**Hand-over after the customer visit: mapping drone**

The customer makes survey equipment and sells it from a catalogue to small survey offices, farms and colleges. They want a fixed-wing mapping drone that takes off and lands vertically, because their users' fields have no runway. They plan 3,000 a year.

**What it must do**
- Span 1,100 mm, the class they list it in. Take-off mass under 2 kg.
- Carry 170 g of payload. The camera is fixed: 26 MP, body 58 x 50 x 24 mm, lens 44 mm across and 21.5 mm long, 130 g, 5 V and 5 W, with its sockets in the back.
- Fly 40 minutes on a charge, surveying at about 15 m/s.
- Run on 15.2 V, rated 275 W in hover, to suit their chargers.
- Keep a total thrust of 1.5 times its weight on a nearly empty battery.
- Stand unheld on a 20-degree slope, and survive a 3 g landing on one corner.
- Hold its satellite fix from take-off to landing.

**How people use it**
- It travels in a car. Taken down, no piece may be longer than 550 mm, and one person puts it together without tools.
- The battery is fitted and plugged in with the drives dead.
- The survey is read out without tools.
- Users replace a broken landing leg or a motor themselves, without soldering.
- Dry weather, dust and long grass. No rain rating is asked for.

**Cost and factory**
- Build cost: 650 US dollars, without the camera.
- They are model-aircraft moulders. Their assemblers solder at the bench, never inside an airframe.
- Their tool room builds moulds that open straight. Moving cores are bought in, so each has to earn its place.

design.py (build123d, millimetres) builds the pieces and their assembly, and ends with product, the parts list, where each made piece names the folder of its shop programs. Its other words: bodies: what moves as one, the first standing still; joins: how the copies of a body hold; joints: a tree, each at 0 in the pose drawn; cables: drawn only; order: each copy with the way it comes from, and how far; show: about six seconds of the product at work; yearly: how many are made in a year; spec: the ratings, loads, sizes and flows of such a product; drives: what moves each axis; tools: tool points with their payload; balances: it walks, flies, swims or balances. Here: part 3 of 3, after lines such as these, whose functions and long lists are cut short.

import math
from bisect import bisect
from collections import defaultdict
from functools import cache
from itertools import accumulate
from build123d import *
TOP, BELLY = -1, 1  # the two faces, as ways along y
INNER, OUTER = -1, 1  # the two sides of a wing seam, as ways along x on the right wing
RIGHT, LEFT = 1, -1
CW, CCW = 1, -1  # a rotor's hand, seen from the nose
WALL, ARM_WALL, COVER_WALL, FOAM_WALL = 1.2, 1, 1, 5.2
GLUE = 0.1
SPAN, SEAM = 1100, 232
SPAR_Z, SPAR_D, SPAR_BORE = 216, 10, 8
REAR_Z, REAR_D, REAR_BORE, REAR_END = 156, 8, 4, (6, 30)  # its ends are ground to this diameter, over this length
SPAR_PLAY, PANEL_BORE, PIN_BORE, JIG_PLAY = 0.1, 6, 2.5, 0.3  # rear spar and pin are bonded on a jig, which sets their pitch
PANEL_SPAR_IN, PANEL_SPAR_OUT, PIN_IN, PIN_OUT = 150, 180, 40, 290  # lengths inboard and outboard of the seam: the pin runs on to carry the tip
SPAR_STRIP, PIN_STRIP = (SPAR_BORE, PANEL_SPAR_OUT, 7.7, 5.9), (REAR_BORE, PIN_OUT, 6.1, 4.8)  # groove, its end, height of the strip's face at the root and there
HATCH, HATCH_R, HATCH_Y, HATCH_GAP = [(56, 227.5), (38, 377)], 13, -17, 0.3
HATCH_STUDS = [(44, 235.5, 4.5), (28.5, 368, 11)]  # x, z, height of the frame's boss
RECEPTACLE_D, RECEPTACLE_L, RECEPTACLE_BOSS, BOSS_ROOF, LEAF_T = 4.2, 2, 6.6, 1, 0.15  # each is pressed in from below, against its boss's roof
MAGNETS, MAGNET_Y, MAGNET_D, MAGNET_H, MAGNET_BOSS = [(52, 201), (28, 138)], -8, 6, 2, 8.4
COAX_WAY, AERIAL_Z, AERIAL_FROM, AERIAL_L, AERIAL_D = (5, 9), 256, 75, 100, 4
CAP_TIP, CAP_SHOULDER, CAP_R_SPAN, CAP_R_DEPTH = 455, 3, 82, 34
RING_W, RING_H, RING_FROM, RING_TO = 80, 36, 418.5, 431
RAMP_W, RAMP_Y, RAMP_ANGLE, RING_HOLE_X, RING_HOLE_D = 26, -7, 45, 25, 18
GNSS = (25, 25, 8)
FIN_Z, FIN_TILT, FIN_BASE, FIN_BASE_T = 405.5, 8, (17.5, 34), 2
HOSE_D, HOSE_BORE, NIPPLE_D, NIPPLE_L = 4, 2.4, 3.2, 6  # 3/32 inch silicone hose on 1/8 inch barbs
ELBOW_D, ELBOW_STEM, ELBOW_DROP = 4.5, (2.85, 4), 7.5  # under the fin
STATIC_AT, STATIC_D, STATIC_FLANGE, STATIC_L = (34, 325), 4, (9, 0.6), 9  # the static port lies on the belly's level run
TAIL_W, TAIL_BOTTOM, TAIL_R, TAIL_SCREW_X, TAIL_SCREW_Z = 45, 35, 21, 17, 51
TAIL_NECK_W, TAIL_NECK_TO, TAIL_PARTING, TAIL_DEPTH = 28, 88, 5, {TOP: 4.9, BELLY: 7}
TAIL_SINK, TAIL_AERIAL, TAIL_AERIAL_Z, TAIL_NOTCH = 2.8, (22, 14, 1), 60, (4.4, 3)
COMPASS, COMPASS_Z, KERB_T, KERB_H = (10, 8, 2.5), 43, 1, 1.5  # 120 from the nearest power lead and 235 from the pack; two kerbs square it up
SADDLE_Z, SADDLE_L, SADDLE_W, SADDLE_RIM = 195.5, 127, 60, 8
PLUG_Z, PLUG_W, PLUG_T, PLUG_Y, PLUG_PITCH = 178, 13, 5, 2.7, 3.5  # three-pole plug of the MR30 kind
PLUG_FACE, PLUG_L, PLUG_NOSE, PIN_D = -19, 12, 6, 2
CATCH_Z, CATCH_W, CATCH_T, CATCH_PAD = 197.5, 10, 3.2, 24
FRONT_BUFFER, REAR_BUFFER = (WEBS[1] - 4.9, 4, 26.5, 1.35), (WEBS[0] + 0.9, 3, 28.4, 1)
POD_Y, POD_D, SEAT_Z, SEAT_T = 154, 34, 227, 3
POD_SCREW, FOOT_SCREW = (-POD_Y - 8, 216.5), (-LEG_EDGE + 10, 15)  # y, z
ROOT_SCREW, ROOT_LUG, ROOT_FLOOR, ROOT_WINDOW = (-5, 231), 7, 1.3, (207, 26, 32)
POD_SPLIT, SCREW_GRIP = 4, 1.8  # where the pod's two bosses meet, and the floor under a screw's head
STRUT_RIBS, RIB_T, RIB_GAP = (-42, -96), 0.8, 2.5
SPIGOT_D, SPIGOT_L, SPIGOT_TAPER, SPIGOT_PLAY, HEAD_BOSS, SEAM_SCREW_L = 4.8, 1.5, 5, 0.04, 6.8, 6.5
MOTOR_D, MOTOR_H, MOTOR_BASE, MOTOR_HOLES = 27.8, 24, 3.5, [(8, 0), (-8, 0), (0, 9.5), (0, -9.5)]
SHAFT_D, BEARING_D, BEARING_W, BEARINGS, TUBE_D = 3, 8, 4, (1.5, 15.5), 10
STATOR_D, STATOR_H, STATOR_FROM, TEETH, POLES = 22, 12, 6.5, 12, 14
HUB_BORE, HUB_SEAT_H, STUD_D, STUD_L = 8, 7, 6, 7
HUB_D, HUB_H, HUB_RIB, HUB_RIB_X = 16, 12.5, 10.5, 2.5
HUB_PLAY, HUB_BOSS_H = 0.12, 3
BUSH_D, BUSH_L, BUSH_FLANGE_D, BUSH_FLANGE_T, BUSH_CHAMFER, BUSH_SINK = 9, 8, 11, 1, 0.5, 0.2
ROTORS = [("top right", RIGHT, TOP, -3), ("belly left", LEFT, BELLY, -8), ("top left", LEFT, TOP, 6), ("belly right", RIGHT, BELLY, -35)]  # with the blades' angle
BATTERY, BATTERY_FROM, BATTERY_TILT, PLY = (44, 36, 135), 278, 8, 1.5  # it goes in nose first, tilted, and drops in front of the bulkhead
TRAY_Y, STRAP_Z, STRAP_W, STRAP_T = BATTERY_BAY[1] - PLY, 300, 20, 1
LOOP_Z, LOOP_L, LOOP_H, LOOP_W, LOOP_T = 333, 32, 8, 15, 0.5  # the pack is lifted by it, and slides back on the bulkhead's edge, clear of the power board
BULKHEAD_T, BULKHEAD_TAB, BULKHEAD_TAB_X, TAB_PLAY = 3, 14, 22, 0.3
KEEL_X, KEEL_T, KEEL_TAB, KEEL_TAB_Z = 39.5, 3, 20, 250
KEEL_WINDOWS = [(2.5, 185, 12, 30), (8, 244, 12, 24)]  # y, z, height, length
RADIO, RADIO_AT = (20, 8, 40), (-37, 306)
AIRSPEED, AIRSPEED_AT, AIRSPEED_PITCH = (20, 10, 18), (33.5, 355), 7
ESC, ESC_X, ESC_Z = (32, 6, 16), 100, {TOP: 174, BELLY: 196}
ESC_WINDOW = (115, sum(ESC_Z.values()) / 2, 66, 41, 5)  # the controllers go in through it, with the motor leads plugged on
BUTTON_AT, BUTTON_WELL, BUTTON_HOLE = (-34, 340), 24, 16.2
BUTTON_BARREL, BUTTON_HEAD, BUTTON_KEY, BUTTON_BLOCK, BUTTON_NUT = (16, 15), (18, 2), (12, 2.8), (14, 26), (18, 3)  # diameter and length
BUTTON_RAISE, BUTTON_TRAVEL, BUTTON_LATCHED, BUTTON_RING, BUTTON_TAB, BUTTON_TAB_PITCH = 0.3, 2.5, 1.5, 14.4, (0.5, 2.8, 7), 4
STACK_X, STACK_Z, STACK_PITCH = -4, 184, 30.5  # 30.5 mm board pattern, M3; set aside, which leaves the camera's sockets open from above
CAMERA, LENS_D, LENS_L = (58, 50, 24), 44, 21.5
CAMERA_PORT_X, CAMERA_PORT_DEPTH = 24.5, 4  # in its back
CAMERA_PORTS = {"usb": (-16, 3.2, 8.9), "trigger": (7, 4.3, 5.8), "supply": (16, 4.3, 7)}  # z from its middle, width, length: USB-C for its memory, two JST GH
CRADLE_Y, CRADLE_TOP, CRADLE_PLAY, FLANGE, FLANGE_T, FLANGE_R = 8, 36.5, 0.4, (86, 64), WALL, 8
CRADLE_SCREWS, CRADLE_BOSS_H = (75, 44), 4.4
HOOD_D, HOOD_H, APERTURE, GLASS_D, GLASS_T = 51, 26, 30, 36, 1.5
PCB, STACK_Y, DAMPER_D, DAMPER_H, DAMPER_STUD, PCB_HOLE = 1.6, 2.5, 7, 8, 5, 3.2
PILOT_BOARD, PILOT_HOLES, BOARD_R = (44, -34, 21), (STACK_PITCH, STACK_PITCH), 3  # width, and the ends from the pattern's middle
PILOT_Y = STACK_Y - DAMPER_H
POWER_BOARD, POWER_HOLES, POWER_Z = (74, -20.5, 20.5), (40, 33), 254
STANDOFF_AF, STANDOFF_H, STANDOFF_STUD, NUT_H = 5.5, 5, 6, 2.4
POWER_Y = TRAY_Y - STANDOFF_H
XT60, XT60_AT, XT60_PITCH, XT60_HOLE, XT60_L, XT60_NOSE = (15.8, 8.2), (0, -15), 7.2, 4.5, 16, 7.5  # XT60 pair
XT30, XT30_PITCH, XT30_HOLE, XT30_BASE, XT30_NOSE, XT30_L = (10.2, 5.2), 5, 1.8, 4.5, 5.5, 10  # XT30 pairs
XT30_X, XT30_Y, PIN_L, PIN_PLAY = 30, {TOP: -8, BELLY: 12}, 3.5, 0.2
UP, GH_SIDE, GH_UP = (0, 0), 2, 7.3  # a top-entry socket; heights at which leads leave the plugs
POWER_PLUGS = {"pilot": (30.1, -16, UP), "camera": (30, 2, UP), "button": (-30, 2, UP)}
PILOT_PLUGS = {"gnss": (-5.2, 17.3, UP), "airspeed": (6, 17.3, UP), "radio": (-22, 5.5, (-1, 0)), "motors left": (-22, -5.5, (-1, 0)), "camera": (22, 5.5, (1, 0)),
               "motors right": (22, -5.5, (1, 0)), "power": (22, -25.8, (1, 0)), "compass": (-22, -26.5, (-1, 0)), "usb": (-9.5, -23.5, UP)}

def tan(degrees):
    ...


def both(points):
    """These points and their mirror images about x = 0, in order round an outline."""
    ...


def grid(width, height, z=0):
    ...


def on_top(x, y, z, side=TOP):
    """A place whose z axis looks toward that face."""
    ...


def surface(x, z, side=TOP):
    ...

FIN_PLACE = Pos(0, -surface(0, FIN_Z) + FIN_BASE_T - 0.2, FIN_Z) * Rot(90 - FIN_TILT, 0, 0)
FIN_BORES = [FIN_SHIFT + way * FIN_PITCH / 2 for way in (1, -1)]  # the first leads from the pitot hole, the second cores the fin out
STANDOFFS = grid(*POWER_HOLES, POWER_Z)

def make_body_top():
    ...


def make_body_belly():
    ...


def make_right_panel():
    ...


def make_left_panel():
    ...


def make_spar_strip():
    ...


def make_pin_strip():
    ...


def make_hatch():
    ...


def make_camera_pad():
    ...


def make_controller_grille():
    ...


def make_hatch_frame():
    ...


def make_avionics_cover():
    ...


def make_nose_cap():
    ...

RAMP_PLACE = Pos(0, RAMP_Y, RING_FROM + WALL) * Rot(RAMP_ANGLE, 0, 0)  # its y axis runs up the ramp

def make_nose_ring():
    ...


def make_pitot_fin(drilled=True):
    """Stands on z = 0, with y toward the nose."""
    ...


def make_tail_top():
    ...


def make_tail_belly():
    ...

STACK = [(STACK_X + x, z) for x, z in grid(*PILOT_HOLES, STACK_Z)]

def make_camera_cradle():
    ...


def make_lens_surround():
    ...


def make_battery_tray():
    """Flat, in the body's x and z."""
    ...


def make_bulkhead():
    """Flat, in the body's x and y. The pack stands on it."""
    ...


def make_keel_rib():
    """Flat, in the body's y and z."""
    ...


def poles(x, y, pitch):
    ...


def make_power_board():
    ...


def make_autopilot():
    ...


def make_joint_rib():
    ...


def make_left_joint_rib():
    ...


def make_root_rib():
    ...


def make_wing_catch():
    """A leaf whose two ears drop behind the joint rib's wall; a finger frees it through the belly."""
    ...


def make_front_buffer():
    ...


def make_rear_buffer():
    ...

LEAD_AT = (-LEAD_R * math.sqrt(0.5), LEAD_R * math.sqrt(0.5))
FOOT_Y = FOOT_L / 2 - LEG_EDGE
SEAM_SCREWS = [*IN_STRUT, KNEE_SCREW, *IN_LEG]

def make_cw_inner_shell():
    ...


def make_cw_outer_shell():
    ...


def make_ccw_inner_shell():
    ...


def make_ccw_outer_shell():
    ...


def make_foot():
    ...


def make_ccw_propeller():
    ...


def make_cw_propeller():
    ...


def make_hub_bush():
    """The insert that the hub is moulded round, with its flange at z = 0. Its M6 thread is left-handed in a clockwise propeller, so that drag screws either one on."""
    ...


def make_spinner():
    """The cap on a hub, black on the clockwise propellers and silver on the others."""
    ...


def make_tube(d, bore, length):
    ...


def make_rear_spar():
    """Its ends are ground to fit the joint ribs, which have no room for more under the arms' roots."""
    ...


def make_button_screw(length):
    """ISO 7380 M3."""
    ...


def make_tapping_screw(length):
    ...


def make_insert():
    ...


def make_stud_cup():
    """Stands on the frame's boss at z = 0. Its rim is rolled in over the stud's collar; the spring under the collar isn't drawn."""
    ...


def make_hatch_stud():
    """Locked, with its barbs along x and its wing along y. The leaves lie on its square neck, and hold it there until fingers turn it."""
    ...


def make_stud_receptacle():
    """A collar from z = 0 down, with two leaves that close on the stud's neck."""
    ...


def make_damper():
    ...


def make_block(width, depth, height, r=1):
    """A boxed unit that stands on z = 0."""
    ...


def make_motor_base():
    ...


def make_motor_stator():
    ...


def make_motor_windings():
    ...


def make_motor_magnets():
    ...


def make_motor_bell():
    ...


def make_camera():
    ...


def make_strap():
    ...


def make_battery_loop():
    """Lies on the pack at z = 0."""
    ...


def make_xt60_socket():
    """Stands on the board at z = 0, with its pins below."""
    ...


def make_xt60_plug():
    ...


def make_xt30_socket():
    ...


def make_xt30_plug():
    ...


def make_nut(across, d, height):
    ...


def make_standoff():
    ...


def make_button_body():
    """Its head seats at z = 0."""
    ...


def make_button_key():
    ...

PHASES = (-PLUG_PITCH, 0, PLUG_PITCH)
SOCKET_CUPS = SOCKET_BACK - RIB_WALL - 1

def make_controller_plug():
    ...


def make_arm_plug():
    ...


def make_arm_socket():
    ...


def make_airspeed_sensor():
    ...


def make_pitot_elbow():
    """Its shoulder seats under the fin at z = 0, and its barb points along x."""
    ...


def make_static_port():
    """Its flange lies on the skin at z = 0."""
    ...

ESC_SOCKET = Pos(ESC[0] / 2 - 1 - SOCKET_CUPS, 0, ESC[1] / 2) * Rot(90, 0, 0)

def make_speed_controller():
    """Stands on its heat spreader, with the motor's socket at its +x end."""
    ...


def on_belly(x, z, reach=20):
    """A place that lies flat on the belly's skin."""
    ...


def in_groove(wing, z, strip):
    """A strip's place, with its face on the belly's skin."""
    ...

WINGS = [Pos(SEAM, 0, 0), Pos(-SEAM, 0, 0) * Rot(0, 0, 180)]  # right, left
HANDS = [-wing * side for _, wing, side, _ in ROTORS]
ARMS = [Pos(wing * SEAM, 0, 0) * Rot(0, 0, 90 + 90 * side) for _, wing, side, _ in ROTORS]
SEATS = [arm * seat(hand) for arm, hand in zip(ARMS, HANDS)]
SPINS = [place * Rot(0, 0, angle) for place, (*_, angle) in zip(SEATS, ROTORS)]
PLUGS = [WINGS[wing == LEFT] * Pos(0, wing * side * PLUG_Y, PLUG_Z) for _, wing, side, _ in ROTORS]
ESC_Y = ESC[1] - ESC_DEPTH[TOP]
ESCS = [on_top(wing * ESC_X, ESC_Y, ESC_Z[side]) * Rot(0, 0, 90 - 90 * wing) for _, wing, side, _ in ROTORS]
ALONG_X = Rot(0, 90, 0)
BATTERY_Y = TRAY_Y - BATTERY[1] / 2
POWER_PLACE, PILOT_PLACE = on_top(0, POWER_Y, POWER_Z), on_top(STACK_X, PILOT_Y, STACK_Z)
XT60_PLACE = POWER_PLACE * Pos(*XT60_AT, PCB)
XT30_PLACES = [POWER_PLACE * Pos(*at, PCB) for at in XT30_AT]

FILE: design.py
BUTTON_PLACE = on_top(BUTTON_AT[0], TRAY_Y + PLY, BUTTON_AT[1], BELLY)
BUFFERS = [Pos(wing * SEAM, 0, 0) * Rot(0, 0, 90 - 90 * wing * way) for way in (INNER, OUTER) for wing in (RIGHT, LEFT)]  # in the joint ribs, then the root ribs
GNSS_PLACE = RAMP_PLACE * Pos(0, RAMP_W / 2, 0)
AIRSPEED_PLACE = on_top(AIRSPEED_AT[0], TRAY_Y, AIRSPEED_AT[1])
ELBOW_PLACE = FIN_PLACE * Pos(0, FIN_BORES[0], 0)
STATIC_PLACE = on_top(STATIC_AT[0], surface(*STATIC_AT, BELLY), STATIC_AT[1], BELLY)
TAIL_FLOOR = TAIL_PARTING + TAIL_DEPTH[BELLY] - WALL
CAMERA_Y = CRADLE_TOP - CAMERA[2]

if __name__ == "__main__":
    body_top, body_belly = make_body_top(), make_body_belly()
    keel, root_rib, catch, foot, spinner = make_keel_rib(), make_root_rib(), make_wing_catch(), make_foot(), make_spinner()
    stud_cup, hatch_stud, receptacle = make_stud_cup(), make_hatch_stud(), make_stud_receptacle()
    cw_inner, cw_outer, ccw_inner, ccw_outer = make_cw_inner_shell(), make_cw_outer_shell(), make_ccw_inner_shell(), make_ccw_outer_shell()
    cw_propeller, ccw_propeller, bush, grille = make_cw_propeller(), make_ccw_propeller(), make_hub_bush(), make_controller_grille()
    base, stator, windings, magnets, bell = make_motor_base(), make_motor_stator(), make_motor_windings(), make_motor_magnets(), make_motor_bell()
    bearing, clip = make_tube(BEARING_D, SHAFT_D + 0.02, BEARING_W), make_tube(5, 2.3, 0.6)
    panel_spar, pin = make_tube(SPAR_BORE - SPAR_PLAY, PANEL_BORE, PANEL_SPAR_IN + PANEL_SPAR_OUT), make_tube(REAR_BORE - SPAR_PLAY, PIN_BORE, PIN_IN + PIN_OUT)
    m3x5, m3x6, short_screw, long_screw = make_button_screw(5), make_button_screw(6), make_tapping_screw(6.5), make_tapping_screw(9.5)
    insert, damper, magnet = make_insert(), make_damper(), make_tube(MAGNET_D, 0, MAGNET_H)
    plug, socket, esc, esc_plug = make_arm_plug(), make_arm_socket(), make_speed_controller(), make_controller_plug()
    front_buffer, rear_buffer, spar_strip, pin_strip = make_front_buffer(), make_rear_buffer(), make_spar_strip(), make_pin_strip()
    xt30_socket, xt30_plug, standoff, nut = make_xt30_socket(), make_xt30_plug(), make_standoff(), make_nut(STANDOFF_AF, 3, NUT_H)
    arm_screw = lambda arm, hand, at, meet: arm * Pos(hand * (meet - SCREW_GRIP), *at) * Rot(0, -90 * hand, 0)
    assembly = Compound(children=[
        Location() * body_belly,  # Body belly-1
        Location() * body_top,  # Body top-1
        Pos(0.5 - SEAM, 0, SPAR_Z) * ALONG_X * make_tube(SPAR_D, SPAR_BORE, 2 * SEAM - 1),  # Main spar-1
        Pos(0.5 - SEAM, 0, REAR_Z) * ALONG_X * make_rear_spar(),  # Rear spar-1
        *[Location(Plane.YZ.offset(x)) * keel for x in (KEEL_X, -KEEL_X - KEEL_T)],  # Keel rib
        Pos(SEAM, 0, 0) * make_joint_rib(),  # Joint rib-1
        Pos(-SEAM, 0, 0) * make_left_joint_rib(),  # Left joint rib-1
        *[place * Pos(0, 0, FRONT_BUFFER[0]) * front_buffer for place in BUFFERS],  # Front buffer
        *[place * Pos(0, 0, REAR_BUFFER[0]) * rear_buffer for place in BUFFERS],  # Rear buffer
        *[place * socket for place in PLUGS],  # Arm socket
        Pos(SEAM, 0, 0) * make_right_panel(),  # Right panel-1
        Pos(-SEAM, 0, 0) * make_left_panel(),  # Left panel-1
        *[wing * root_rib for wing in WINGS],  # Root rib
        *[wing * Pos(-PANEL_SPAR_IN, 0, SPAR_Z) * ALONG_X * panel_spar for wing in WINGS],  # Panel spar
        *[wing * Pos(-PIN_IN, 0, REAR_Z) * ALONG_X * pin for wing in WINGS],  # Panel pin
        *[in_groove(wing, SPAR_Z, SPAR_STRIP) * spar_strip for wing in (RIGHT, LEFT)],  # Spar strip
        *[in_groove(wing, REAR_Z, PIN_STRIP) * pin_strip for wing in (RIGHT, LEFT)],  # Pin strip
        *[Pos(way * SEAM, 0, CATCH_Z) * Rot(0, 90 - 90 * way, 0) * catch for way in (RIGHT, LEFT)],  # Wing catch
        *[arm * cw_inner for arm in ARMS[:2]],  # CW inner shell
        *[arm * cw_outer for arm in ARMS[:2]],  # CW outer shell
        *[arm * ccw_inner for arm in ARMS[2:]],  # CCW inner shell
        *[arm * ccw_outer for arm in ARMS[2:]],  # CCW outer shell
        *[arm * Pos(0, FOOT_Y, 0) * foot for arm in ARMS],  # Foot
        *[place * plug for place in PLUGS],  # Arm plug
        *[arm_screw(arm, hand, POD_SCREW, POD_SPLIT) * long_screw for arm, hand in zip(ARMS, HANDS)],  # Pod screw
        *[arm_screw(arm, hand, at, 0) * short_screw for arm, hand in zip(ARMS, HANDS) for at in (FOOT_SCREW, ROOT_SCREW)],  # Shell screw
        *[arm * Pos(hand * (SPIGOT_L + SCREW_GRIP), *at) * Rot(0, 90 * hand, 0) * short_screw for arm, hand in zip(ARMS, HANDS) for at in SEAM_SCREWS],  # Seam screw
        *[place * base for place in SEATS],  # Motor base
        *[place * stator for place in SEATS],  # Motor stator
        *[place * windings for place in SEATS],  # Motor windings
        *[place * Pos(0, 0, z) * bearing for place in SEATS for z in BEARINGS],  # Motor bearing
        *[place * bell for place in SPINS[:2]],  # CW motor bell
        *[place * bell for place in SPINS[2:]],  # CCW motor bell
        *[place * magnets for place in SPINS],  # Motor magnets
        *[place * Pos(0, 0, BEARINGS[0] - 0.63) * clip for place in SPINS],  # Motor clip
        *[place * Pos(x, y, -SEAT_T) * Rot(180, 0, 0) * m3x6 for place in SEATS for x, y in MOTOR_HOLES],  # Motor screw
        *[place * Pos(0, 0, MOTOR_H) * cw_propeller for place in SPINS[:2]],  # CW propeller
        *[place * Pos(0, 0, MOTOR_H) * ccw_propeller for place in SPINS[2:]],  # CCW propeller
        *[place * Pos(0, 0, MOTOR_H + HUB_H + HUB_BOSS_H) * bush for place in SPINS[:2]],  # CW hub bush
        *[place * Pos(0, 0, MOTOR_H + HUB_H + HUB_BOSS_H) * bush for place in SPINS[2:]],  # CCW hub bush
        *[place * Pos(0, 0, MOTOR_H + HUB_H) * spinner for place in SPINS[:2]],  # Black cap
        *[place * Pos(0, 0, MOTOR_H + HUB_H) * spinner for place in SPINS[2:]],  # Silver cap
        *[place * esc for place in ESCS],  # Speed controller
        *[place * ESC_SOCKET * esc_plug for place in ESCS],  # Controller plug
        *[on_belly(x, z) * grille for x, z in both([ESC_WINDOW[:2]])],  # Controller grille
        on_top(0, TRAY_Y + PLY, 0) * make_battery_tray(),  # Battery tray-1
        Pos(0, 0, BATTERY_FROM - BULKHEAD_T) * make_bulkhead(),  # Bulkhead-1
        XT60_PLACE * make_xt60_socket(),  # Battery socket-1
        XT60_PLACE * make_xt60_plug(),  # Battery plug-1
        *[place * xt30_socket for place in XT30_PLACES],  # Supply socket
        *[place * xt30_plug for place in XT30_PLACES],  # Supply plug
        BUTTON_PLACE * make_button_body(),  # Power switch-1
        BUTTON_PLACE * make_button_key(),  # Power button-1
        BUTTON_PLACE * Pos(0, 0, -PLY - BUTTON_NUT[1]) * make_nut(BUTTON_NUT[0], BUTTON_BARREL[0], BUTTON_NUT[1]),  # Switch nut-1
        Pos(0, BATTERY_Y, BATTERY_FROM) * make_block(*BATTERY, 3),  # Battery-1
        on_top(0, TRAY_Y - BATTERY[1], LOOP_Z) * make_battery_loop(),  # Battery loop-1
        Pos(0, 0, STRAP_Z) * make_strap(),  # Battery strap-1
        on_top(RADIO_AT[0], TRAY_Y, RADIO_AT[1]) * make_block(RADIO[0], RADIO[2], RADIO[1]),  # Radio-1
        Pos(-AERIAL_FROM - AERIAL_L, AERIAL_D / 2 + GLUE, AERIAL_Z) * ALONG_X * make_tube(AERIAL_D, 0, AERIAL_L),  # Wing aerial-1
        on_top(0, TAIL_FLOOR, TAIL_AERIAL_Z) * make_block(*TAIL_AERIAL),  # Tail aerial-1
        on_top(0, TAIL_FLOOR, COMPASS_Z) * make_block(*COMPASS),  # Compass-1
        AIRSPEED_PLACE * make_airspeed_sensor(),  # Airspeed sensor-1
        FIN_PLACE * make_pitot_fin(),  # Pitot fin-1
        ELBOW_PLACE * make_pitot_elbow(),  # Pitot elbow-1
        STATIC_PLACE * make_static_port(),  # Static port-1
        Location() * make_nose_ring(),  # Nose ring-1
        GNSS_PLACE * make_block(*GNSS),  # Satellite receiver-1
        Location() * make_nose_cap(),  # Nose cap-1
        Location() * make_tail_belly(),  # Tail belly-1
        Location() * make_tail_top(),  # Tail top-1
        *[on_top(x, TAIL_PARTING - TAIL_DEPTH[TOP] + TAIL_SINK, z) * short_screw for x, z in both([(TAIL_SCREW_X, TAIL_SCREW_Z)])],  # Tail screw
        Location() * make_camera_cradle(),  # Camera cradle-1
        *[on_top(x, STACK_Y, z) * insert for x, z in STACK],  # Stack insert
        *[on_top(x, CRADLE_TOP, z, BELLY) * insert for x, z in grid(*CRADLE_SCREWS, STACK_Z)],  # Cradle insert
        on_top(0, CRADLE_Y + WALL, STACK_Z, BELLY) * make_camera_pad(),  # Camera pad-1
        on_top(0, CAMERA_Y, STACK_Z, BELLY) * make_camera(),  # Camera-1
        on_top(0, CRADLE_TOP, STACK_Z, BELLY) * make_lens_surround(),  # Lens surround-1
        on_top(0, CRADLE_TOP + HOOD_H - WALL - GLASS_T, STACK_Z, BELLY) * make_tube(GLASS_D, 0, GLASS_T),  # Lens glass-1
        *[on_top(x, CRADLE_TOP + FLANGE_T, z, BELLY) * m3x5 for x, z in grid(*CRADLE_SCREWS, STACK_Z)],  # Surround screw
        *[on_top(x, TRAY_Y, z) * standoff for x, z in STANDOFFS],  # Standoff
        *[on_top(x, TRAY_Y + PLY, z, BELLY) * nut for x, z in STANDOFFS],  # Standoff nut
        POWER_PLACE * make_power_board(),  # Power board-1
        *[on_top(x, POWER_Y - PCB, z) * m3x5 for x, z in STANDOFFS],  # Power screw
        *[on_top(x, STACK_Y, z) * damper for x, z in STACK],  # Damper
        PILOT_PLACE * make_autopilot(),  # Autopilot-1
        *[on_top(x, PILOT_Y - PCB, z) * m3x5 for x, z in STACK],  # Board screw
        Location() * make_hatch_frame(),  # Hatch frame-1
        *[on_top(x, HATCH_Y - rise + BOSS_ROOF, z) * receptacle for x, z, rise in both(HATCH_STUDS)],  # Stud receptacle
        Location() * make_hatch(),  # Hatch-1
        *[on_top(x, HATCH_Y - rise, z) * stud_cup for x, z, rise in both(HATCH_STUDS)],  # Stud cup
        *[on_top(x, HATCH_Y - rise, z) * hatch_stud for x, z, rise in both(HATCH_STUDS)],  # Hatch stud
        Location() * make_avionics_cover(),  # Avionics cover-1
        *[on_top(x, MAGNET_Y + MAGNET_H, z) * magnet for x, z in both(MAGNETS)],  # Body magnet
        *[on_top(x, MAGNET_Y, z) * magnet for x, z in both(MAGNETS)],  # Cover magnet
    ])


# ---------------------------------------------------------------- product

FOAM_GREY, ARM_GREY, COVER_GREY, BLACK = "#98989b plastic", "#4c4e53 plastic", "#48484c plastic", "#161618 plastic"
MOTOR = "brushless outrunner motor 2212, 920 KV, 2 to 4 cells, 165 W, seat 8 with M6 stud"
FULL_RPM = 8700  # the controllers' speed limit, set for the 232 mm propeller
PROPELLER = {hand: f"self-tightening propeller 232 mm, {name}, balanced, with moulded-in M6 insert and cap" for hand, name in ((CW, "clockwise"), (CCW, "anticlockwise"))}
BUTTON = "panel push button 16 mm, aluminium, latching, flush, 3 A, lit 24 V"
QUARTER_TURN = "captive quarter-turn stud 2.5 with finger wing 10 x 7, push to lock, with ejector spring in a cup 7 x 5"
PACK = "lithium polymer battery pack 4S 15.2 V 5.5 Ah 15 C, with protection board, thermistor and pull loop"
made = lambda folder, material, finish, **more: {"folder": folder, "material": material, "finish": finish, **more}
bought = lambda name, material, finish, grams, **more: {"bought": name, "material": material, "finish": finish, "grams": grams, **more}
thread = lambda male, d, pitch, start, end, **more: {"male": male, "d": d, "pitch": pitch, "from": list(start), "to": list(end), **more}
stud = lambda **hand: [thread(True, STUD_D, 1, (0, 0, MOTOR_H + HUB_SEAT_H), (0, 0, MOTOR_H + HUB_SEAT_H + STUD_L), **hand)]
tapped = lambda **hand: [thread(False, STUD_D, 1, (0, 0, -BUSH_L), (0, 0, BUSH_FLANGE_T), **hand)]
copies = lambda name, count, first=1: [f"{name}-{k}" for k in range(first, first + count)]


def handed(k, piece):
    """The copy of a handed piece on arm k."""
    return f"{'CW' if HANDS[k] == CW else 'CCW'} {piece}-{k % 2 + 1}"


def cap(k):
    return f"{'Black' if HANDS[k] == CW else 'Silver'} cap-{k % 2 + 1}"


def point(place, *local):
    return [round(v, 3) for v in (place * Pos(*local)).position]


def heading(place, *local):
    return [round(v, 5) for v in (place * Pos(*local)).position - place.position]


def wire(d, finish, *stops):
    return {"d": d, "finish": finish, "through": [["airframe", list(at), list(way)] for at, way in stops]}


X, Y, Z = Vector(1, 0, 0), Vector(0, 1, 0), Vector(0, 0, 1)
RED, DARK, GREY = "red rubber", "black rubber", "grey rubber"
AWG14, AWG18 = 3.5, 2.3  # over the silicone


def mouth(place, plugs, name):
    """Where a lead leaves its plug on the board at that place, and its way from there."""
    x, y, way = plugs[name]
    return Vector(point(place, x, y, PCB + (GH_UP if way == UP else GH_SIDE))), -Y if way == UP else Vector(heading(place, *way, 0))


def arriving(end):
    return end[0], -end[1]


def rotor_wires(k):
    """From the power board and the autopilot to speed controller k, from its plug on to the rib's socket, and inside the arm from the plug to the windings."""
    (_, wing, side, _), arm, hand, out = ROTORS[k], ARMS[k], HANDS[k], ROTORS[k][1] * X
    level, esc_in, (window_y, window_z, *_) = ESC_Y - ESC[1] / 2, wing * (ESC_X - ESC[0] / 2), KEEL_WINDOWS[0]
    over, wires = -8.2 - 1.3 * side, []  # the pairs cross the main spar one above the other
    for way, finish in ((-1, RED), (1, DARK)):
        start, lane = Vector(point(XT30_PLACES[k], wing * way * XT30_PITCH / 2, 0, XT30_BASE + XT30_L)), window_z + 5 * side + 1.5 * way - 3
        wires += [wire(AWG18, finish, (start, -Y), ((start.X, over, start.Z + over - start.Y - 1), -Z), ((wing * (XT30_X + 1 + 1.5 * way), over, SPAR_Z - 3), -Z),
                       ((wing * (KEEL_X + KEEL_T / 2), window_y - 1, lane), out + 0.2 * Y - 0.3 * Z), ((wing * 64, level, (lane + ESC_Z[side]) / 2 - 2), out),
                       ((esc_in, level, ESC_Z[side] + 2.5 * way - 2.5), out))]
    start, _ = mouth(PILOT_PLACE, PILOT_PLUGS, "motors right" if wing == RIGHT else "motors left")
    lane = window_z + (-2.5 if side == TOP else 7.5)
    wires += [wire(1.2, GREY, (start + side * Z, out), ((wing * 33, -2, start.Z + 2 + 2 * side), Y + 0.4 * out), ((wing * (KEEL_X + KEEL_T), window_y + 3.5, lane), out),
                   ((wing * 64, level + 1, lane), out), ((esc_in, level, ESC_Z[side] + 5), out))]
    for n, z in enumerate(PHASES):
        back = point(ESCS[k] * ESC_SOCKET, PLUG_FACE + PLUG_L, 0, 0)[0]
        wires += [wire(AWG18, DARK, ((back, level, ESC_Z[side] + z), out), ((back + wing * 18, side * 1.5, (ESC_Z[BELLY] + PLUG_Z) / 2 + side * 3 + z), out - 0.5 * (side == BELLY) * Z),
                       ((wing * (SEAM - 48), side * 1.7, PLUG_Z + z), out), (point(PLUGS[k], SOCKET_CUPS, 0, z), out))]
        lead = Vector(hand * LEAD_AT[0], LEAD_AT[1]) + Vector(1.4, 0).rotate(Axis.Z, 120 * (n - 1))
        wires += [wire(AWG18, DARK, (point(PLUGS[k], PLUG_FACE + PLUG_L, 0, z), out), (point(arm, 0, -PLUG_Y - 7, PLUG_Z + z), side * Y),
                       (point(arm, 0, STRUT_RIBS[0], SADDLE_Z - 5 + z), side * Y), (point(arm, 0, STRUT_RIBS[1] - 15, SADDLE_Z + z), side * Y),
                       (point(SEATS[k], lead.X, lead.Y, -SEAT_T - 2), heading(SEATS[k], 0, 0, 1)), (point(SEATS[k], lead.X, lead.Y, STATOR_FROM - 1.8), heading(SEATS[k], 0, 0, 1)))]
    return wires


def supply_wires():
    """From the pack's tail end, in a bow under the hatch, to its plug."""
    ends = [Vector(point(XT60_PLACE, x, 0, 2 * XT60_L - XT60_NOSE)) for x, _ in poles(0, 0, XT60_PITCH)]
    return [wire(AWG14, finish, ((end.X, BATTERY_Y - 12, BATTERY_FROM), -Z), (end + 12 * (Z - Y), -Z), (end, Y)) for end, finish in zip(ends, (RED, DARK))]


def signal_wires():
    pilot, power = (lambda name: mouth(PILOT_PLACE, PILOT_PLUGS, name)), (lambda name: mouth(POWER_PLACE, POWER_PLUGS, name))
    port = lambda name: ((CAMERA_PORT_X, CAMERA_Y + CAMERA_PORT_DEPTH, STACK_Z + CAMERA_PORTS[name][0]), Y)
    radio = lambda x, z: ((RADIO_AT[0] + x, TRAY_Y - RADIO[1], RADIO_AT[1] + z), -Y)
    barb = lambda way: (point(AIRSPEED_PLACE, 0, way * AIRSPEED_PITCH / 2, AIRSPEED[1] + NIPPLE_L), Y)
    gnss, airspeed, wall, lane, front = pilot("gnss")[0], pilot("airspeed")[0], BATTERY_FROM - BULKHEAD_T / 2, KEEL_X - 2, STACK_Z + PILOT_BOARD[2]
    beside, (button_x, button_z), (sensor_x, sensor_z) = BATTERY[0] / 2 + 2.5, BUTTON_AT, AIRSPEED_AT
    button = lambda x, z: ((button_x + x, TRAY_Y + PLY - BUTTON_BLOCK[1] - BUTTON_TAB[2] + 2, button_z + z), Z)
    reach = (sensor_z - AIRSPEED_PITCH / 2 - STATIC_AT[1]) / 2  # the static hose makes a half turn
    notch = TAIL_PARTING + TAIL_NOTCH[1] / 2
    bend = Vector(STATIC_AT[0], TRAY_Y - AIRSPEED[1] - NIPPLE_L, STATIC_AT[1] + reach)
    return [
        wire(2, GREY, pilot("gnss"), (gnss + 6.5 * (-X - Y), -X), ((-24, -14, front - 3), Y + 0.2 * Z), ((-beside, -8, front + 7), Z), ((-beside, -9.5, wall), Z), ((-beside, -7, RING_FROM - 40), Z),
             ((-RING_HOLE_X, 0, RING_FROM + 3), Z), (point(GNSS_PLACE, -GNSS[0] / 2, 0, GNSS[2] / 2), X)),
        wire(1.6, GREY, pilot("airspeed"), (airspeed + 5.5 * (X - Y), X), ((17, -14, front - 3), Y + 0.2 * Z), ((20, -8, front + 7), Z + 0.2 * X), ((beside, -9.5, POWER_Z), Z),
             ((beside + 2, -4, STRAP_Z), Z), ((beside + 2.5, TRAY_Y - AIRSPEED[1] / 2, sensor_z - AIRSPEED[2] / 2), Z)),
        wire(1.6, GREY, pilot("radio"), ((-lane + 1, -8.5, STACK_Z + 18), Z), ((-lane, -8, POWER_Z), Z), ((-lane, -1, wall + 8), Z + 0.4 * Y), arriving(radio(0, -10))),
        wire(1.6, GREY, power("pilot"), ((XT30_X + 2, 1, POWER_Z - 22), -Z), ((lane - 1, 9, SPAR_Z), -Z), ((lane - 1.5, 12, REAR_Z + 16), -Z), ((lane - 3, -2, REAR_Z + 7), -Y - 0.3 * X),
             arriving(pilot("power"))),
        # The camera's leads have a bow each, and are plugged from above
        wire(1.2, GREY, pilot("camera"), ((CAMERA_PORT_X + 2, -12, STACK_Z + 6), X - 0.3 * Y), ((CAMERA_PORT_X + 9, -6, STACK_Z + 7), Y), port("trigger")),
        wire(1.6, GREY, power("camera"), ((lane - 2, 1.5, POWER_Z - 1), X - Z), ((lane, 6, POWER_Z - 12), -Z), ((lane, 16, SPAR_Z + 2), -Z), ((lane, 7, front - 2), -Y),
             ((CAMERA_PORT_X + 6.5, 0.5, front - 4), -X), ((CAMERA_PORT_X, 7, front - 5), Y), port("supply")),
        *(wire(1.2, finish, (power("button")[0] + way * X, -Y), ((-lane + 0.2 + 0.7 * way, -1, POWER_Z + 7), Z - 0.2 * X), ((button_x + 2 * way, -6, wall + 12), Z), button(way * BUTTON_TAB_PITCH, 0))
          for way, finish in ((1, RED), (-1, DARK))),
        wire(1.2, DARK, radio(-7, -14), ((RADIO_AT[0] - 8, 0, wall), -Z), ((-56, AERIAL_D / 2, AERIAL_Z), -X), ((-AERIAL_FROM, AERIAL_D / 2, AERIAL_Z), -X)),
        wire(1.2, DARK, radio(-2, -16), ((-lane, 1, wall), -Z), ((-lane, 8, POWER_Z - 10), -Z), ((-lane + 1, 12, REAR_Z + 4), -Z), ((-22, 7, REAR_Z - 8), X),
             ((1, notch, REAR_Z - 20), -Z), ((1, notch, TAIL_NECK_TO - 4), -Z), ((1, TAIL_FLOOR - TAIL_AERIAL[2], TAIL_AERIAL_Z + TAIL_AERIAL[1] / 2), -Z)),
        wire(1.6, GREY, pilot("compass"), ((-lane + 4, -4, REAR_Z - 5), Y - 0.4 * Z), ((-22, 3, REAR_Z - 10), X), ((-1, 3, REAR_Z - 22), -Z), ((-1, notch, TAIL_NECK_TO + 8), -Z),
             ((-1, notch, TAIL_NECK_TO - 4), -Z), ((-1, 3, TAIL_AERIAL_Z), -Z), ((0, TAIL_FLOOR - COMPASS[2], COMPASS_Z), Y - Z)),
        wire(HOSE_D, "clear", (point(ELBOW_PLACE, ELBOW_D / 2 + NIPPLE_L, 0, -ELBOW_DROP), X), ((beside + 3, -16.5, FIN_Z - 6), X + Y - Z), ((sensor_x, -8.5, sensor_z + 18), -Z), barb(1)),
        wire(HOSE_D, "clear", (point(STATIC_PLACE, 0, 0, -STATIC_L - NIPPLE_L), -Y), *((bend + reach * (Y.rotate(Axis.X, a - 90)), -Y.rotate(Axis.X, a)) for a in range(0, -180, -45)), barb(-1)),
    ]


def put(names, way=None, travel=40, **more):
    return {"put": [names] if isinstance(names, str) else names, **({"from": list(way), "travel": travel} if way is not None else {}), **more}


def arm_steps(k):
    n, out, axis = k + 1, ROTORS[k][1] * X, Vector(heading(SEATS[k], 0, 0, 1))
    motor = [f"Motor {part}-{n}" for part in ("base", "stator", "windings", "magnets", "clip")] + copies("Motor bearing", 2, 2 * k + 1) + [handed(k, "motor bell")]
    return {"group": f"arm {n}", "steps": [put(handed(k, "outer shell")), put(motor, axis, 20), put(copies("Motor screw", 4, 4 * k + 1), -axis, 7), put([f"Foot-{n}", f"Arm plug-{n}"], -out, 20),
                                           put(handed(k, "inner shell"), -out), put([f"Pod screw-{n}", *copies("Shell screw", 2, 2 * k + 1)], -out),
                                           put(copies("Seam screw", len(SEAM_SCREWS), len(SEAM_SCREWS) * k + 1), out, 20)]}


def rib_steps(name, n, inward):
    """Rib n with its two buffers, which come from the seam."""
    return [put(name), put([f"Front buffer-{n}", f"Rear buffer-{n}"], inward, 35)]


def panel_steps(n, name, out):
    return [{"group": f"root {n}", "steps": [*rib_steps(f"Root rib-{n}", n + 2, -out), put(f"Wing catch-{n}", out, 95)]},
            {"group": f"panel {n}", "steps": [put(name), put(f"@root {n}", -out, 50), put([f"Panel spar-{n}", f"Panel pin-{n}"], -out, 300), put([f"Spar strip-{n}", f"Pin strip-{n}"], Y, 10)]}]


JOINT_RIBS = {RIGHT: "Joint rib-1", LEFT: "Left joint rib-1"}
PACK_NOSE = BATTERY_FROM + BATTERY[2]
PACK_BACK = 43  # how far the tilted pack slides before it lifts out


def glued(piece, *others):
    return [[piece, other, "glue"] for other in others]


product = {
    "name": "Tail-sitter VTOL mapping drone, 1100 mm span",
    "yearly": 3000,
    "pieces": {
        "Body belly": made("body_belly", "foam", FOAM_GREY),
        "Body top": made("body_top", "foam", FOAM_GREY),
        "Right panel": made("right_panel", "foam", FOAM_GREY),
        "Left panel": made("left_panel", "foam", FOAM_GREY),
        "Hatch": made("hatch", "foam", FOAM_GREY),
        "Hatch frame": made("hatch_frame", "ASA", BLACK),
        "Avionics cover": made("avionics_cover", "ASA", COVER_GREY),
        "Nose cap": made("nose_cap", "ASA", BLACK),
        "Nose ring": made("nose_ring", "ASA", BLACK),
        "Pitot fin": made("pitot_fin", "ASA", ARM_GREY),
        "Tail top": made("tail_top", "ASA", BLACK),
        "Tail belly": made("tail_belly", "ASA", BLACK),
        "Camera cradle": made("camera_cradle", "ASA", BLACK),
        "Lens surround": made("lens_surround", "ASA", COVER_GREY),
        "Camera pad": made("camera_pad", "foam", "black foam"),
        "Controller grille": made("controller_grille", "PC", FOAM_GREY),
        "Battery tray": made("battery_tray", "plywood", "birch"),
        "Bulkhead": made("bulkhead", "plywood", "birch"),
        "Keel rib": made("keel_rib", "plywood", "birch"),
        "Spar strip": made("spar_strip", "foam", FOAM_GREY),
        "Pin strip": made("pin_strip", "foam", FOAM_GREY),
        "Front buffer": made("front_buffer", "rubber EPDM", "black rubber"),  # 70 Shore A
        "Rear buffer": made("rear_buffer", "rubber EPDM", "black rubber"),
        "Power board": made("power_board", "FR4", "green"),
        "Autopilot": made("autopilot", "FR4", "green"),
        "Joint rib": made("joint_rib", "PA6-GF30", ARM_GREY),
        "Left joint rib": made("left_joint_rib", "PA6-GF30", ARM_GREY),
        "Root rib": made("root_rib", "PA6-GF30", ARM_GREY),
        "Wing catch": made("wing_catch", "PA6-GF30", ARM_GREY),
        "CW inner shell": made("cw_inner_shell", "PA6-GF30", ARM_GREY),
        "CW outer shell": made("cw_outer_shell", "PA6-GF30", ARM_GREY),
        "CCW inner shell": made("ccw_inner_shell", "PA6-GF30", ARM_GREY),
        "CCW outer shell": made("ccw_outer_shell", "PA6-GF30", ARM_GREY),
        "Foot": made("foot", "rubber EPDM", "#4c4e53 rubber"),

        "CW propeller": bought(PROPELLER[CW], "PA6-GF30", BLACK, 10),
        "CCW propeller": bought(PROPELLER[CCW], "PA6-GF30", BLACK, 10),
        "CW hub bush": bought(PROPELLER[CW], "aluminium", "aluminium", 0.9, threads=tapped(left=True)),
        "CCW hub bush": bought(PROPELLER[CCW], "aluminium", "aluminium", 0.9, threads=tapped()),
        "Black cap": bought(PROPELLER[CW], "aluminium", "black anodised", 3.6),
        "Silver cap": bought(PROPELLER[CCW], "aluminium", "aluminium", 3.6),
        "Main spar": bought("carbon fibre tube 10 x 8 x 463", "carbon fibre", BLACK, 20),
        "Rear spar": bought("carbon fibre tube 8 x 4 x 463, ends ground to 6 over 30", "carbon fibre", BLACK, 24.5),
        "Panel spar": bought("carbon fibre tube 7.9 x 6 x 330, ground", "carbon fibre", BLACK, 10.5),
        "Panel pin": bought("carbon fibre tube 3.9 x 2.5 x 330, ground", "carbon fibre", BLACK, 3.5),
        "Motor base": bought(MOTOR, "aluminium", "aluminium", 6, threads=[thread(False, 3, 0.5, (x, y, 0), (x, y, MOTOR_BASE)) for x, y in MOTOR_HOLES]),
        "Motor stator": bought(MOTOR, "silicon steel", "steel", 13),
        "Motor windings": bought(MOTOR, "copper", "copper", 9.5),
        "Motor bearing": bought(MOTOR, "bearing steel", "steel", 0.8),
        "Motor magnets": bought(MOTOR, "neodymium", "nickel", 8),
        "Motor clip": bought(MOTOR, "spring steel", "blackened steel", 0.1),
        "CW motor bell": bought(MOTOR, "aluminium and steel", "aluminium", 14, threads=stud(left=True)),
        "CCW motor bell": bought(MOTOR, "aluminium and steel", "aluminium", 14, threads=stud()),
        "Speed controller": bought(f"brushless speed controller 30 A, 2 to 4 cells, with current and speed limits (set to 11 A and {FULL_RPM} rpm), heat spreader and MR30 socket", "FR4 and aluminium", BLACK, 13),
        "Controller plug": bought("MR30 three-pole plug 15 A, male, on the wing's motor lead", "PA6 and gilded brass", "yellow plastic", 1.5),
        "Supply plug": bought("XT30 plug 15 A, on the controller's leads", "PA6 and gilded brass", "yellow plastic", 0.9),
        "Supply socket": bought("XT30 socket 15 A, upright, for a board", "PA6 and gilded brass", "yellow plastic", 0.8),
        "Power switch": bought(BUTTON, "aluminium and PBT", "aluminium", 7.5, threads=[thread(True, BUTTON_BARREL[0], 1, (0, 0, 0), (0, 0, -BUTTON_BARREL[1]))]),
        "Power button": bought(BUTTON, "aluminium", "aluminium", 0.9),
        "Switch nut": bought(BUTTON, "aluminium", "aluminium", 0.7, threads=[thread(False, BUTTON_BARREL[0], 1, (0, 0, 0), (0, 0, BUTTON_NUT[1]))]),
        "Arm plug": bought("three-pole plug 15 A of the MR30 kind, male, with side lugs and pointed pins for blind mating", "PA6 and gilded brass", "yellow plastic", 1.5),
        "Arm socket": bought("three-pole socket 15 A of the MR30 kind, female, with side lugs and funnelled bores for blind mating", "PA6 and gilded brass", "yellow plastic", 1.5),
        "Battery": bought(PACK, "lithium polymer", "dark grey plastic", 480),
        "Battery loop": bought(PACK, "fabric", "orange fabric", 0.3, flexible=True),
        "Battery plug": bought("XT60 plug 60 A, on the battery's leads", "PA6 and gilded brass", "yellow plastic", 3.5),
        "Battery socket": bought("XT60 socket 60 A, upright, for a board", "PA6 and gilded brass", "yellow plastic", 4),
        "Battery strap": bought("hook-and-loop strap 20 x 250", "fabric", "orange fabric", 4, flexible=True),
        "Radio": bought("control and telemetry radio module 2.4 GHz, 5 V 1.5 W", "FR4 and aluminium", "aluminium", 14),
        "Wing aerial": bought("sleeve dipole antenna 2.4 GHz, 4 x 100", "brass and plastic", BLACK, 3),
        "Tail aerial": bought("self-adhesive patch antenna 2.4 GHz, 22 x 14", "FR4", "green plastic", 1),
        "Airspeed sensor": bought("airspeed sensor module MS4525DO, 5 V 0.02 W", "FR4 and plastic", "white plastic", 4),
        "Pitot elbow": bought("hose elbow with plain stem, barb for 3/32 inch hose", "PA6", "white plastic", 0.3),
        "Static port": bought("flush static pressure port, barb for 3/32 inch hose", "aluminium", "aluminium", 0.4),
        "Satellite receiver": bought("GNSS receiver module, 25 x 25, 5 V 0.25 W", "ceramic and FR4", "#c9b79a plastic", 13),
        "Compass": bought("magnetometer sensor module IST8310, 10 x 8, I2C, 5 V 0.01 W", "FR4", "blue plastic", 0.4),
        "Camera": bought("26 MP APS-C mapping camera with 16 mm lens, memory and USB-C socket, 5 V 5 W", "aluminium and glass", "black anodised", 130),  # about 170 g with its cradle and surround
        "Lens glass": bought("optical window 36 x 1.5", "glass", "clear", 3.8),
        "Damper": bought("rubber anti-vibration standoff M3, 7 x 8", "rubber", "black rubber", 0.9,
                         threads=[thread(True, 3, 0.5, (0, 0, 0), (0, 0, -DAMPER_STUD)), thread(False, 3, 0.5, (0, 0, DAMPER_H), (0, 0, DAMPER_H - 4.5))]),
        "Standoff": bought("male-female hexagon standoff M3 x 5 + 6, nylon", "PA6", BLACK, 0.2,
                           threads=[thread(True, 3, 0.5, (0, 0, 0), (0, 0, -STANDOFF_STUD)), thread(False, 3, 0.5, (0, 0, STANDOFF_H), (0, 0, 1))]),
        "Standoff nut": bought("hexagon nut M3, nylon", "PA6", BLACK, 0.05, threads=[thread(False, 3, 0.5, (0, 0, 0), (0, 0, NUT_H))]),
        "Stud cup": bought(QUARTER_TURN, "aluminium", "black anodised", 0.25),
        "Hatch stud": bought(QUARTER_TURN, "steel", "blackened steel", 2.1),
        "Stud receptacle": bought("press-in spring clip receptacle 4.2 for a quarter-turn stud", "spring steel", "steel", 0.15),
        "Pod screw": {"bought": "TAPPING 2.2x9.5", "finish": "blackened steel"},
        "Shell screw": {"bought": "TAPPING 2.2x6.5", "finish": "blackened steel"},
        "Seam screw": {"bought": "TAPPING 2.2x6.5", "finish": "blackened steel"},
        "Tail screw": {"bought": "TAPPING 2.2x6.5", "material": "stainless steel 304", "finish": "stainless steel"},  # not magnetic, beside the compass
        "Motor screw": {"bought": "ISO7380 M3x6"},
        # The other M3 screws have a nylon locking patch
        "Surround screw": {"bought": "ISO7380 M3x5", "finish": "blackened steel"},
        "Board screw": {"bought": "ISO7380 M3x5"},
        "Power screw": {"bought": "ISO7380 M3x5"},
        "Stack insert": {"bought": "INSERT M3x4"},
        "Cradle insert": {"bought": "INSERT M3x4"},
        "Body magnet": {"bought": "MAGNET 6x2"},
        "Cover magnet": {"bought": "MAGNET 6x2"},
    },
    "bodies": {"airframe": ["Body belly-1"], "button": ["Power button-1"],
               **{f"{name} rotor": [handed(k, "motor bell"), f"Motor magnets-{k + 1}", f"Motor clip-{k + 1}", handed(k, "propeller"), handed(k, "hub bush"), cap(k)] for k, (name, *_) in enumerate(ROTORS)}},
    "joins": [
        # Foam is primed and bonded with contact glue, carbon and ribs with epoxy
        *glued("Body belly-1", "Body top-1", "Main spar-1", "Rear spar-1", *JOINT_RIBS.values(), *copies("Keel rib", 2), "Battery tray-1", "Camera cradle-1", "Nose ring-1", "Tail belly-1",
               "Wing aerial-1", "Static port-1"),
        *glued("Body top-1", "Hatch frame-1", "Pitot fin-1", *copies("Body magnet", 4)), *glued("Pitot fin-1", "Pitot elbow-1"),
        *(join for spar in ("Main spar-1", "Rear spar-1") for join in glued(spar, *JOINT_RIBS.values(), *copies("Keel rib", 2))),
        *glued("Battery tray-1", "Bulkhead-1", *copies("Keel rib", 2)), *glued("Bulkhead-1", *copies("Keel rib", 2)),
        *(join for n, rib_copy in enumerate([*JOINT_RIBS.values(), *copies("Root rib", 2)], 1) for join in glued(rib_copy, f"Front buffer-{n}", f"Rear buffer-{n}")),
        *glued("Lens surround-1", "Lens glass-1"), *glued("Hatch-1", *copies("Stud cup", 4)), *glued("Avionics cover-1", *copies("Cover magnet", 4)), *glued("Battery-1", "Battery loop-1"),
        *(join for n, panel, wing in ((1, "Right panel-1", RIGHT), (2, "Left panel-1", LEFT)) for join in
          (*glued(panel, f"Root rib-{n}", f"Panel spar-{n}", f"Panel pin-{n}", f"Spar strip-{n}", f"Pin strip-{n}"), *glued(f"Root rib-{n}", f"Panel spar-{n}", f"Panel pin-{n}", f"Wing catch-{n}"),
           [f"Wing catch-{n}", JOINT_RIBS[wing], "snap"])),
        # Each arm's socket is bonded in its rib; its plug floats between the shells
        *([f"Arm socket-{k + 1}", JOINT_RIBS[wing], "glue"] for k, (_, wing, _, _) in enumerate(ROTORS)),
        *([socket_copy, "Power board-1", "solder"] for socket_copy in ("Battery socket-1", *copies("Supply socket", 4))),
        # On double-sided tape, which peels off when one is changed
        *glued("Body top-1", *copies("Speed controller", 4)), *glued("Body belly-1", *copies("Controller grille", 2)), *glued("Battery tray-1", "Radio-1", "Airspeed sensor-1"),
        *glued("Nose ring-1", "Satellite receiver-1"), *glued("Tail belly-1", "Tail aerial-1", "Compass-1"), *glued("Camera cradle-1", "Camera pad-1"),
        # Thread locker
        *(join for k in range(4) for join in glued(f"Motor base-{k + 1}", *copies("Motor screw", 4, 4 * k + 1))),
        # Knurled inserts, set with heat
        *([insert, piece, "press"] for name, piece in (("Stack insert", "Camera cradle-1"), ("Cradle insert", "Camera cradle-1"), ("Stud receptacle", "Hatch frame-1")) for insert in copies(name, 4)),
        *([f"Cover magnet-{n}", f"Body magnet-{n}", "magnet"] for n in range(1, 5)), ["Nose cap-1", "Nose ring-1", "snap"],
        *([f"Hatch stud-{n}", f"Stud receptacle-{n}", "snap"] for n in range(1, 5)),
        # Plugs are held by their sprung contacts, and pulled by hand
        ["Battery plug-1", "Battery socket-1", "press"],
        *([f"{plug_name}-{n}", f"{socket_name}-{n}", "press"] for plug_name, socket_name in (("Supply plug", "Supply socket"), ("Controller plug", "Speed controller")) for n in range(1, 5)),
        ["Battery strap-1", "Battery tray-1", "glue"],  # bonded under the tray, between the slots that it runs through
        ["Battery strap-1", "Battery-1", "tie"],  # it closes on itself by hook and loop
    ],
    "joints": [*({"name": name, "type": "hinge", "on": "airframe", "moves": f"{name} rotor", "at": point(SEATS[k], 0, 0, 0), "axis": heading(SEATS[k], 0, 0, 1)} for k, (name, *_) in enumerate(ROTORS)),
               {"name": "power button", "type": "slide", "on": "airframe", "moves": "button", "at": point(BUTTON_PLACE, 0, 0, BUTTON_HEAD[1]), "axis": heading(BUTTON_PLACE, 0, 0, -1),
                "range": [0, BUTTON_TRAVEL]}],
    # 920 rpm/V is 0.0104 N m/A: 0.06 N m in hover, 0.08 continuous, 0.12 at full thrust (8.4 N, with 11 A from the pack).
    # Full thrust is the controllers' limit: of speed on a charged pack, of current on a low one; the pack's voltage alone would drive a motor past its 165 W.
    "drives": [{"joint": name, "by": [f"Motor stator-{k + 1}", handed(k, "motor bell")], "rated": 0.08, "peak": 0.12, "speed": FULL_RPM * 6} for k, (name, *_) in enumerate(ROTORS)],
    "tools": [{"on": "Camera cradle-1", "at": [0, CRADLE_TOP + LENS_L, STACK_Z], "payload_kg": 0.17}],
    "balances": True,  # it flies
    # Rails
    #   15.2 V (17.4 V charged), 18 A in hover and 45 A at the controllers' limits: battery, 14 AWG leads, XT60, two switching transistors and the shunts on the power board, which read to 130 A.
    #   5 V 2 A, avionics: first fused converter on the power board, seven-pole lead to the autopilot, which also carries the measured current and voltage, and the hold line.
    #   5 V 2 A, camera: second fused converter, its own lead through a window of the cradle.
    #   3.3 V 0.5 A: regulator on the autopilot, for controller, gyroscopes, barometer and log memory.
    # Loads
    #   Power button in the belly, 1 mA, and its ring, which is lit through a resistor of its own while the drives are live: two pairs to the power board. It works the transistors' gates,
    #   which a capacitor keeps off as the pack is plugged in. While the autopilot is armed, and for 2 s after, its hold line keeps them on through a transistor beside the button's contact,
    #   so no open contact or lead stops the rotors in flight. Disarmed, the button cuts drives and avionics. The XT60 is the hard isolation.
    #   Each motor, 11 A: its 30 A speed controller (18 AWG pair with an XT30 plug from the power board, plugged signal lead from the autopilot), a lead of three such wires from the MR30 plug
    #   on the controller to the socket in the joint rib, three more from the plug inside the arm. Commutation is sensorless; there are no encoders, and no braking, which would unscrew a propeller.
    #   The kill command stops all four, as does a lean of 27 degrees on the ground, and a controller stops when its throttle signal ends; a lost radio link calls the aircraft home.
    #   Satellite receiver (UART), compass in the tail (an I2C bus of its own), airspeed sensor (I2C; hoses to pitot fin and static port, scaled in flight against ground speed), radio (UART, two coaxial leads),
    #   camera trigger and exposure feedback: one lead each to the autopilot. The camera's memory and the autopilot's log are read by USB, from above, with the avionics cover off;
    #   a TVS array guards the autopilot's socket. Its sockets for the motors have five poles and the camera's three, so that neither takes the lead of a neighbour that carries 5 V.
    # Each lead of several cores is drawn as one cable, without its latching JST GH plug; the two clear ones are hoses
    "cables": [*supply_wires(), *(w for k in range(4) for w in rotor_wires(k)), *signal_wires()],
    "order": [
        # All leads are soldered to their plugs on the bench. Each arm socket enters its rib from the body's side, with its lead trailing, and the lead is laid in the belly's channel with the frame
        {"group": "spar frame", "steps": [*rib_steps(JOINT_RIBS[RIGHT], 1, X), put("Arm socket-1", -X), put("Arm socket-4", -X), put(["Main spar-1", "Rear spar-1"], -X, 40),
                                          put("Keel rib-1", -X, 285), put("Keel rib-2", -X, 200)]},
        {"group": "left rib", "steps": [*rib_steps(JOINT_RIBS[LEFT], 2, -X), put("Arm socket-2", X), put("Arm socket-3", X)]},
        {"group": "frame", "steps": [put("@spar frame"), put("@left rib", -X, 45)]},
        {"group": "tray", "steps": [put("Battery tray-1"), put(["Power switch-1", "Power button-1"], Y), put("Switch nut-1", -Y), put(copies("Standoff", 4), -Y, 15), put(copies("Standoff nut", 4), Y, 10),
                                    put("Bulkhead-1", -Y, 10), put(["Radio-1", "Airspeed sensor-1"], -Y, 20), put("Battery strap-1", in_place="threaded")]},
        {"group": "power", "steps": [put("Power board-1"), put(["Battery socket-1", *copies("Supply socket", 4)], -Y, 10)]},
        {"group": "top", "steps": [put("Body top-1"), put(["Pitot fin-1", *copies("Body magnet", 4)], -Y, 30), put("Pitot elbow-1", heading(FIN_PLACE, 0, 0, -1))]},
        *({"group": f"controller {k + 1}", "steps": [put(f"Speed controller-{k + 1}"), put(f"Controller plug-{k + 1}", wing * X, 10)]} for k, (_, wing, _, _) in enumerate(ROTORS)),
        {"group": "cradle", "steps": [put("Camera cradle-1"), put(copies("Stack insert", 4), -Y, 10), put(copies("Cradle insert", 4), Y, 10), put("Camera pad-1", Y)]},
        {"group": "nose", "steps": [put("Nose ring-1"), put("Satellite receiver-1", Z, 30)]},
        {"group": "tail", "steps": [put("Tail belly-1"), put(["Tail aerial-1", "Compass-1"], -Y, 10), put("Tail top-1", -Y, 10), put(copies("Tail screw", 2), -Y, 15)]},
        {"group": "hatch seat", "steps": [put("Hatch frame-1"), put(copies("Stud receptacle", 4), Y, 20)]},
        {"group": "hatch", "steps": [put("Hatch-1"), *(put([f"Stud cup-{n}", f"Hatch stud-{n}"], -Y, 20) for n in range(1, 5))]},
        {"group": "cover", "steps": [put("Avionics cover-1"), put(copies("Cover magnet", 4), Y, 10)]},
        {"group": "surround", "steps": [put("Lens surround-1"), put("Lens glass-1", -Y, 30)]},
        # A motor comes with its plug on: its lead is laid through the seat's slot and the root's notch, and the inner shell slides over the plug's lugs
        *(arm_steps(k) for k in range(4)),
        *panel_steps(1, "Right panel-1", X), *panel_steps(2, "Left panel-1", -X),
        put("Body belly-1"), put("@cradle", Y, 50), put("@tray", -Y, 50), put("Static port-1", Y, 20), put("@frame", -Y), put("@nose", -Y), put("@tail", -Y, 20),
        put("Wing aerial-1", -Y, 20), put("@top", -Y, 50), put("@hatch seat", -Y), put("@power", -Y, 60), put(copies("Power screw", 4), -Y, 55),
        *(put(f"@controller {n}", Y, 20) for n in range(1, 5)), put(copies("Supply plug", 4), -Y, 50), put(copies("Controller grille", 2), Y, 10),
        put(copies("Damper", 4), -Y), put("Autopilot-1", -Y), put(copies("Board screw", 4), -Y, 25),
        put("Camera-1", Y, 50), put("@surround", Y), put(copies("Surround screw", 4), Y, 20), put("Nose cap-1", Z),
        *(put(f"@arm {k + 1}", wing * X, 60) for k, (_, wing, _, _) in enumerate(ROTORS)),
        put("@panel 1", X, 170), put("@panel 2", -X, 170),
        *(put([handed(k, "propeller"), handed(k, "hub bush"), cap(k)], heading(SEATS[k], 0, 0, 1), 20) for k in range(4)),
        # The strap is open as the pack goes in
        put(["Battery-1", "Battery loop-1"], turn={"at": [0, TRAY_Y, PACK_NOSE], "axis": list(X), "angle": -BATTERY_TILT}, path=[[0, round(-PACK_BACK * tan(BATTERY_TILT), 1), -PACK_BACK], [0, -65, 0]]),
        put("Battery plug-1", -Y),
        put("@hatch", -Y), put("@cover", -Y),
    ],
    "show": [*({"move": {"power button": depth}, "seconds": 0.2} for depth in (BUTTON_TRAVEL, BUTTON_LATCHED)),
             *({"move": {name: -hand * 360 * turns[side] for (name, _, side, _), hand in zip(ROTORS, HANDS)}, "seconds": 2, "steady": True}
               for turns in ({TOP: 1, BELLY: 1}, {TOP: 4, BELLY: 4}, {TOP: 9, BELLY: 7}))],
    "spec": {"size": [SPAN, None, CAP_TIP], "volts": 15.2, "watts": 275,
             "grams": 1700,
             "loads": [*({"on": f"Motor base-{k + 1}", "newtons": 25, "way": heading(SEATS[k], 0, 0, 1), "at": point(SEATS[k], 0, 0, 0)} for k in (0, 2)),  # three times full thrust
                       {"on": "Foot-1", "newtons": 55, "way": [0, 0, 1], "at": point(ARMS[0], 0, FOOT_Y, 0)},  # landing on one leg at 3 g
                       {"on": "Foot-3", "newtons": 23, "way": [1, 0, 0], "at": point(ARMS[2], 0, FOOT_Y, 0)},  # skidding on two
                       {"on": "Battery socket-1", "newtons": 40, "way": [0, 1, 0], "at": point(XT60_PLACE, 0, 0, XT60_L)}]},  # plugging in
}
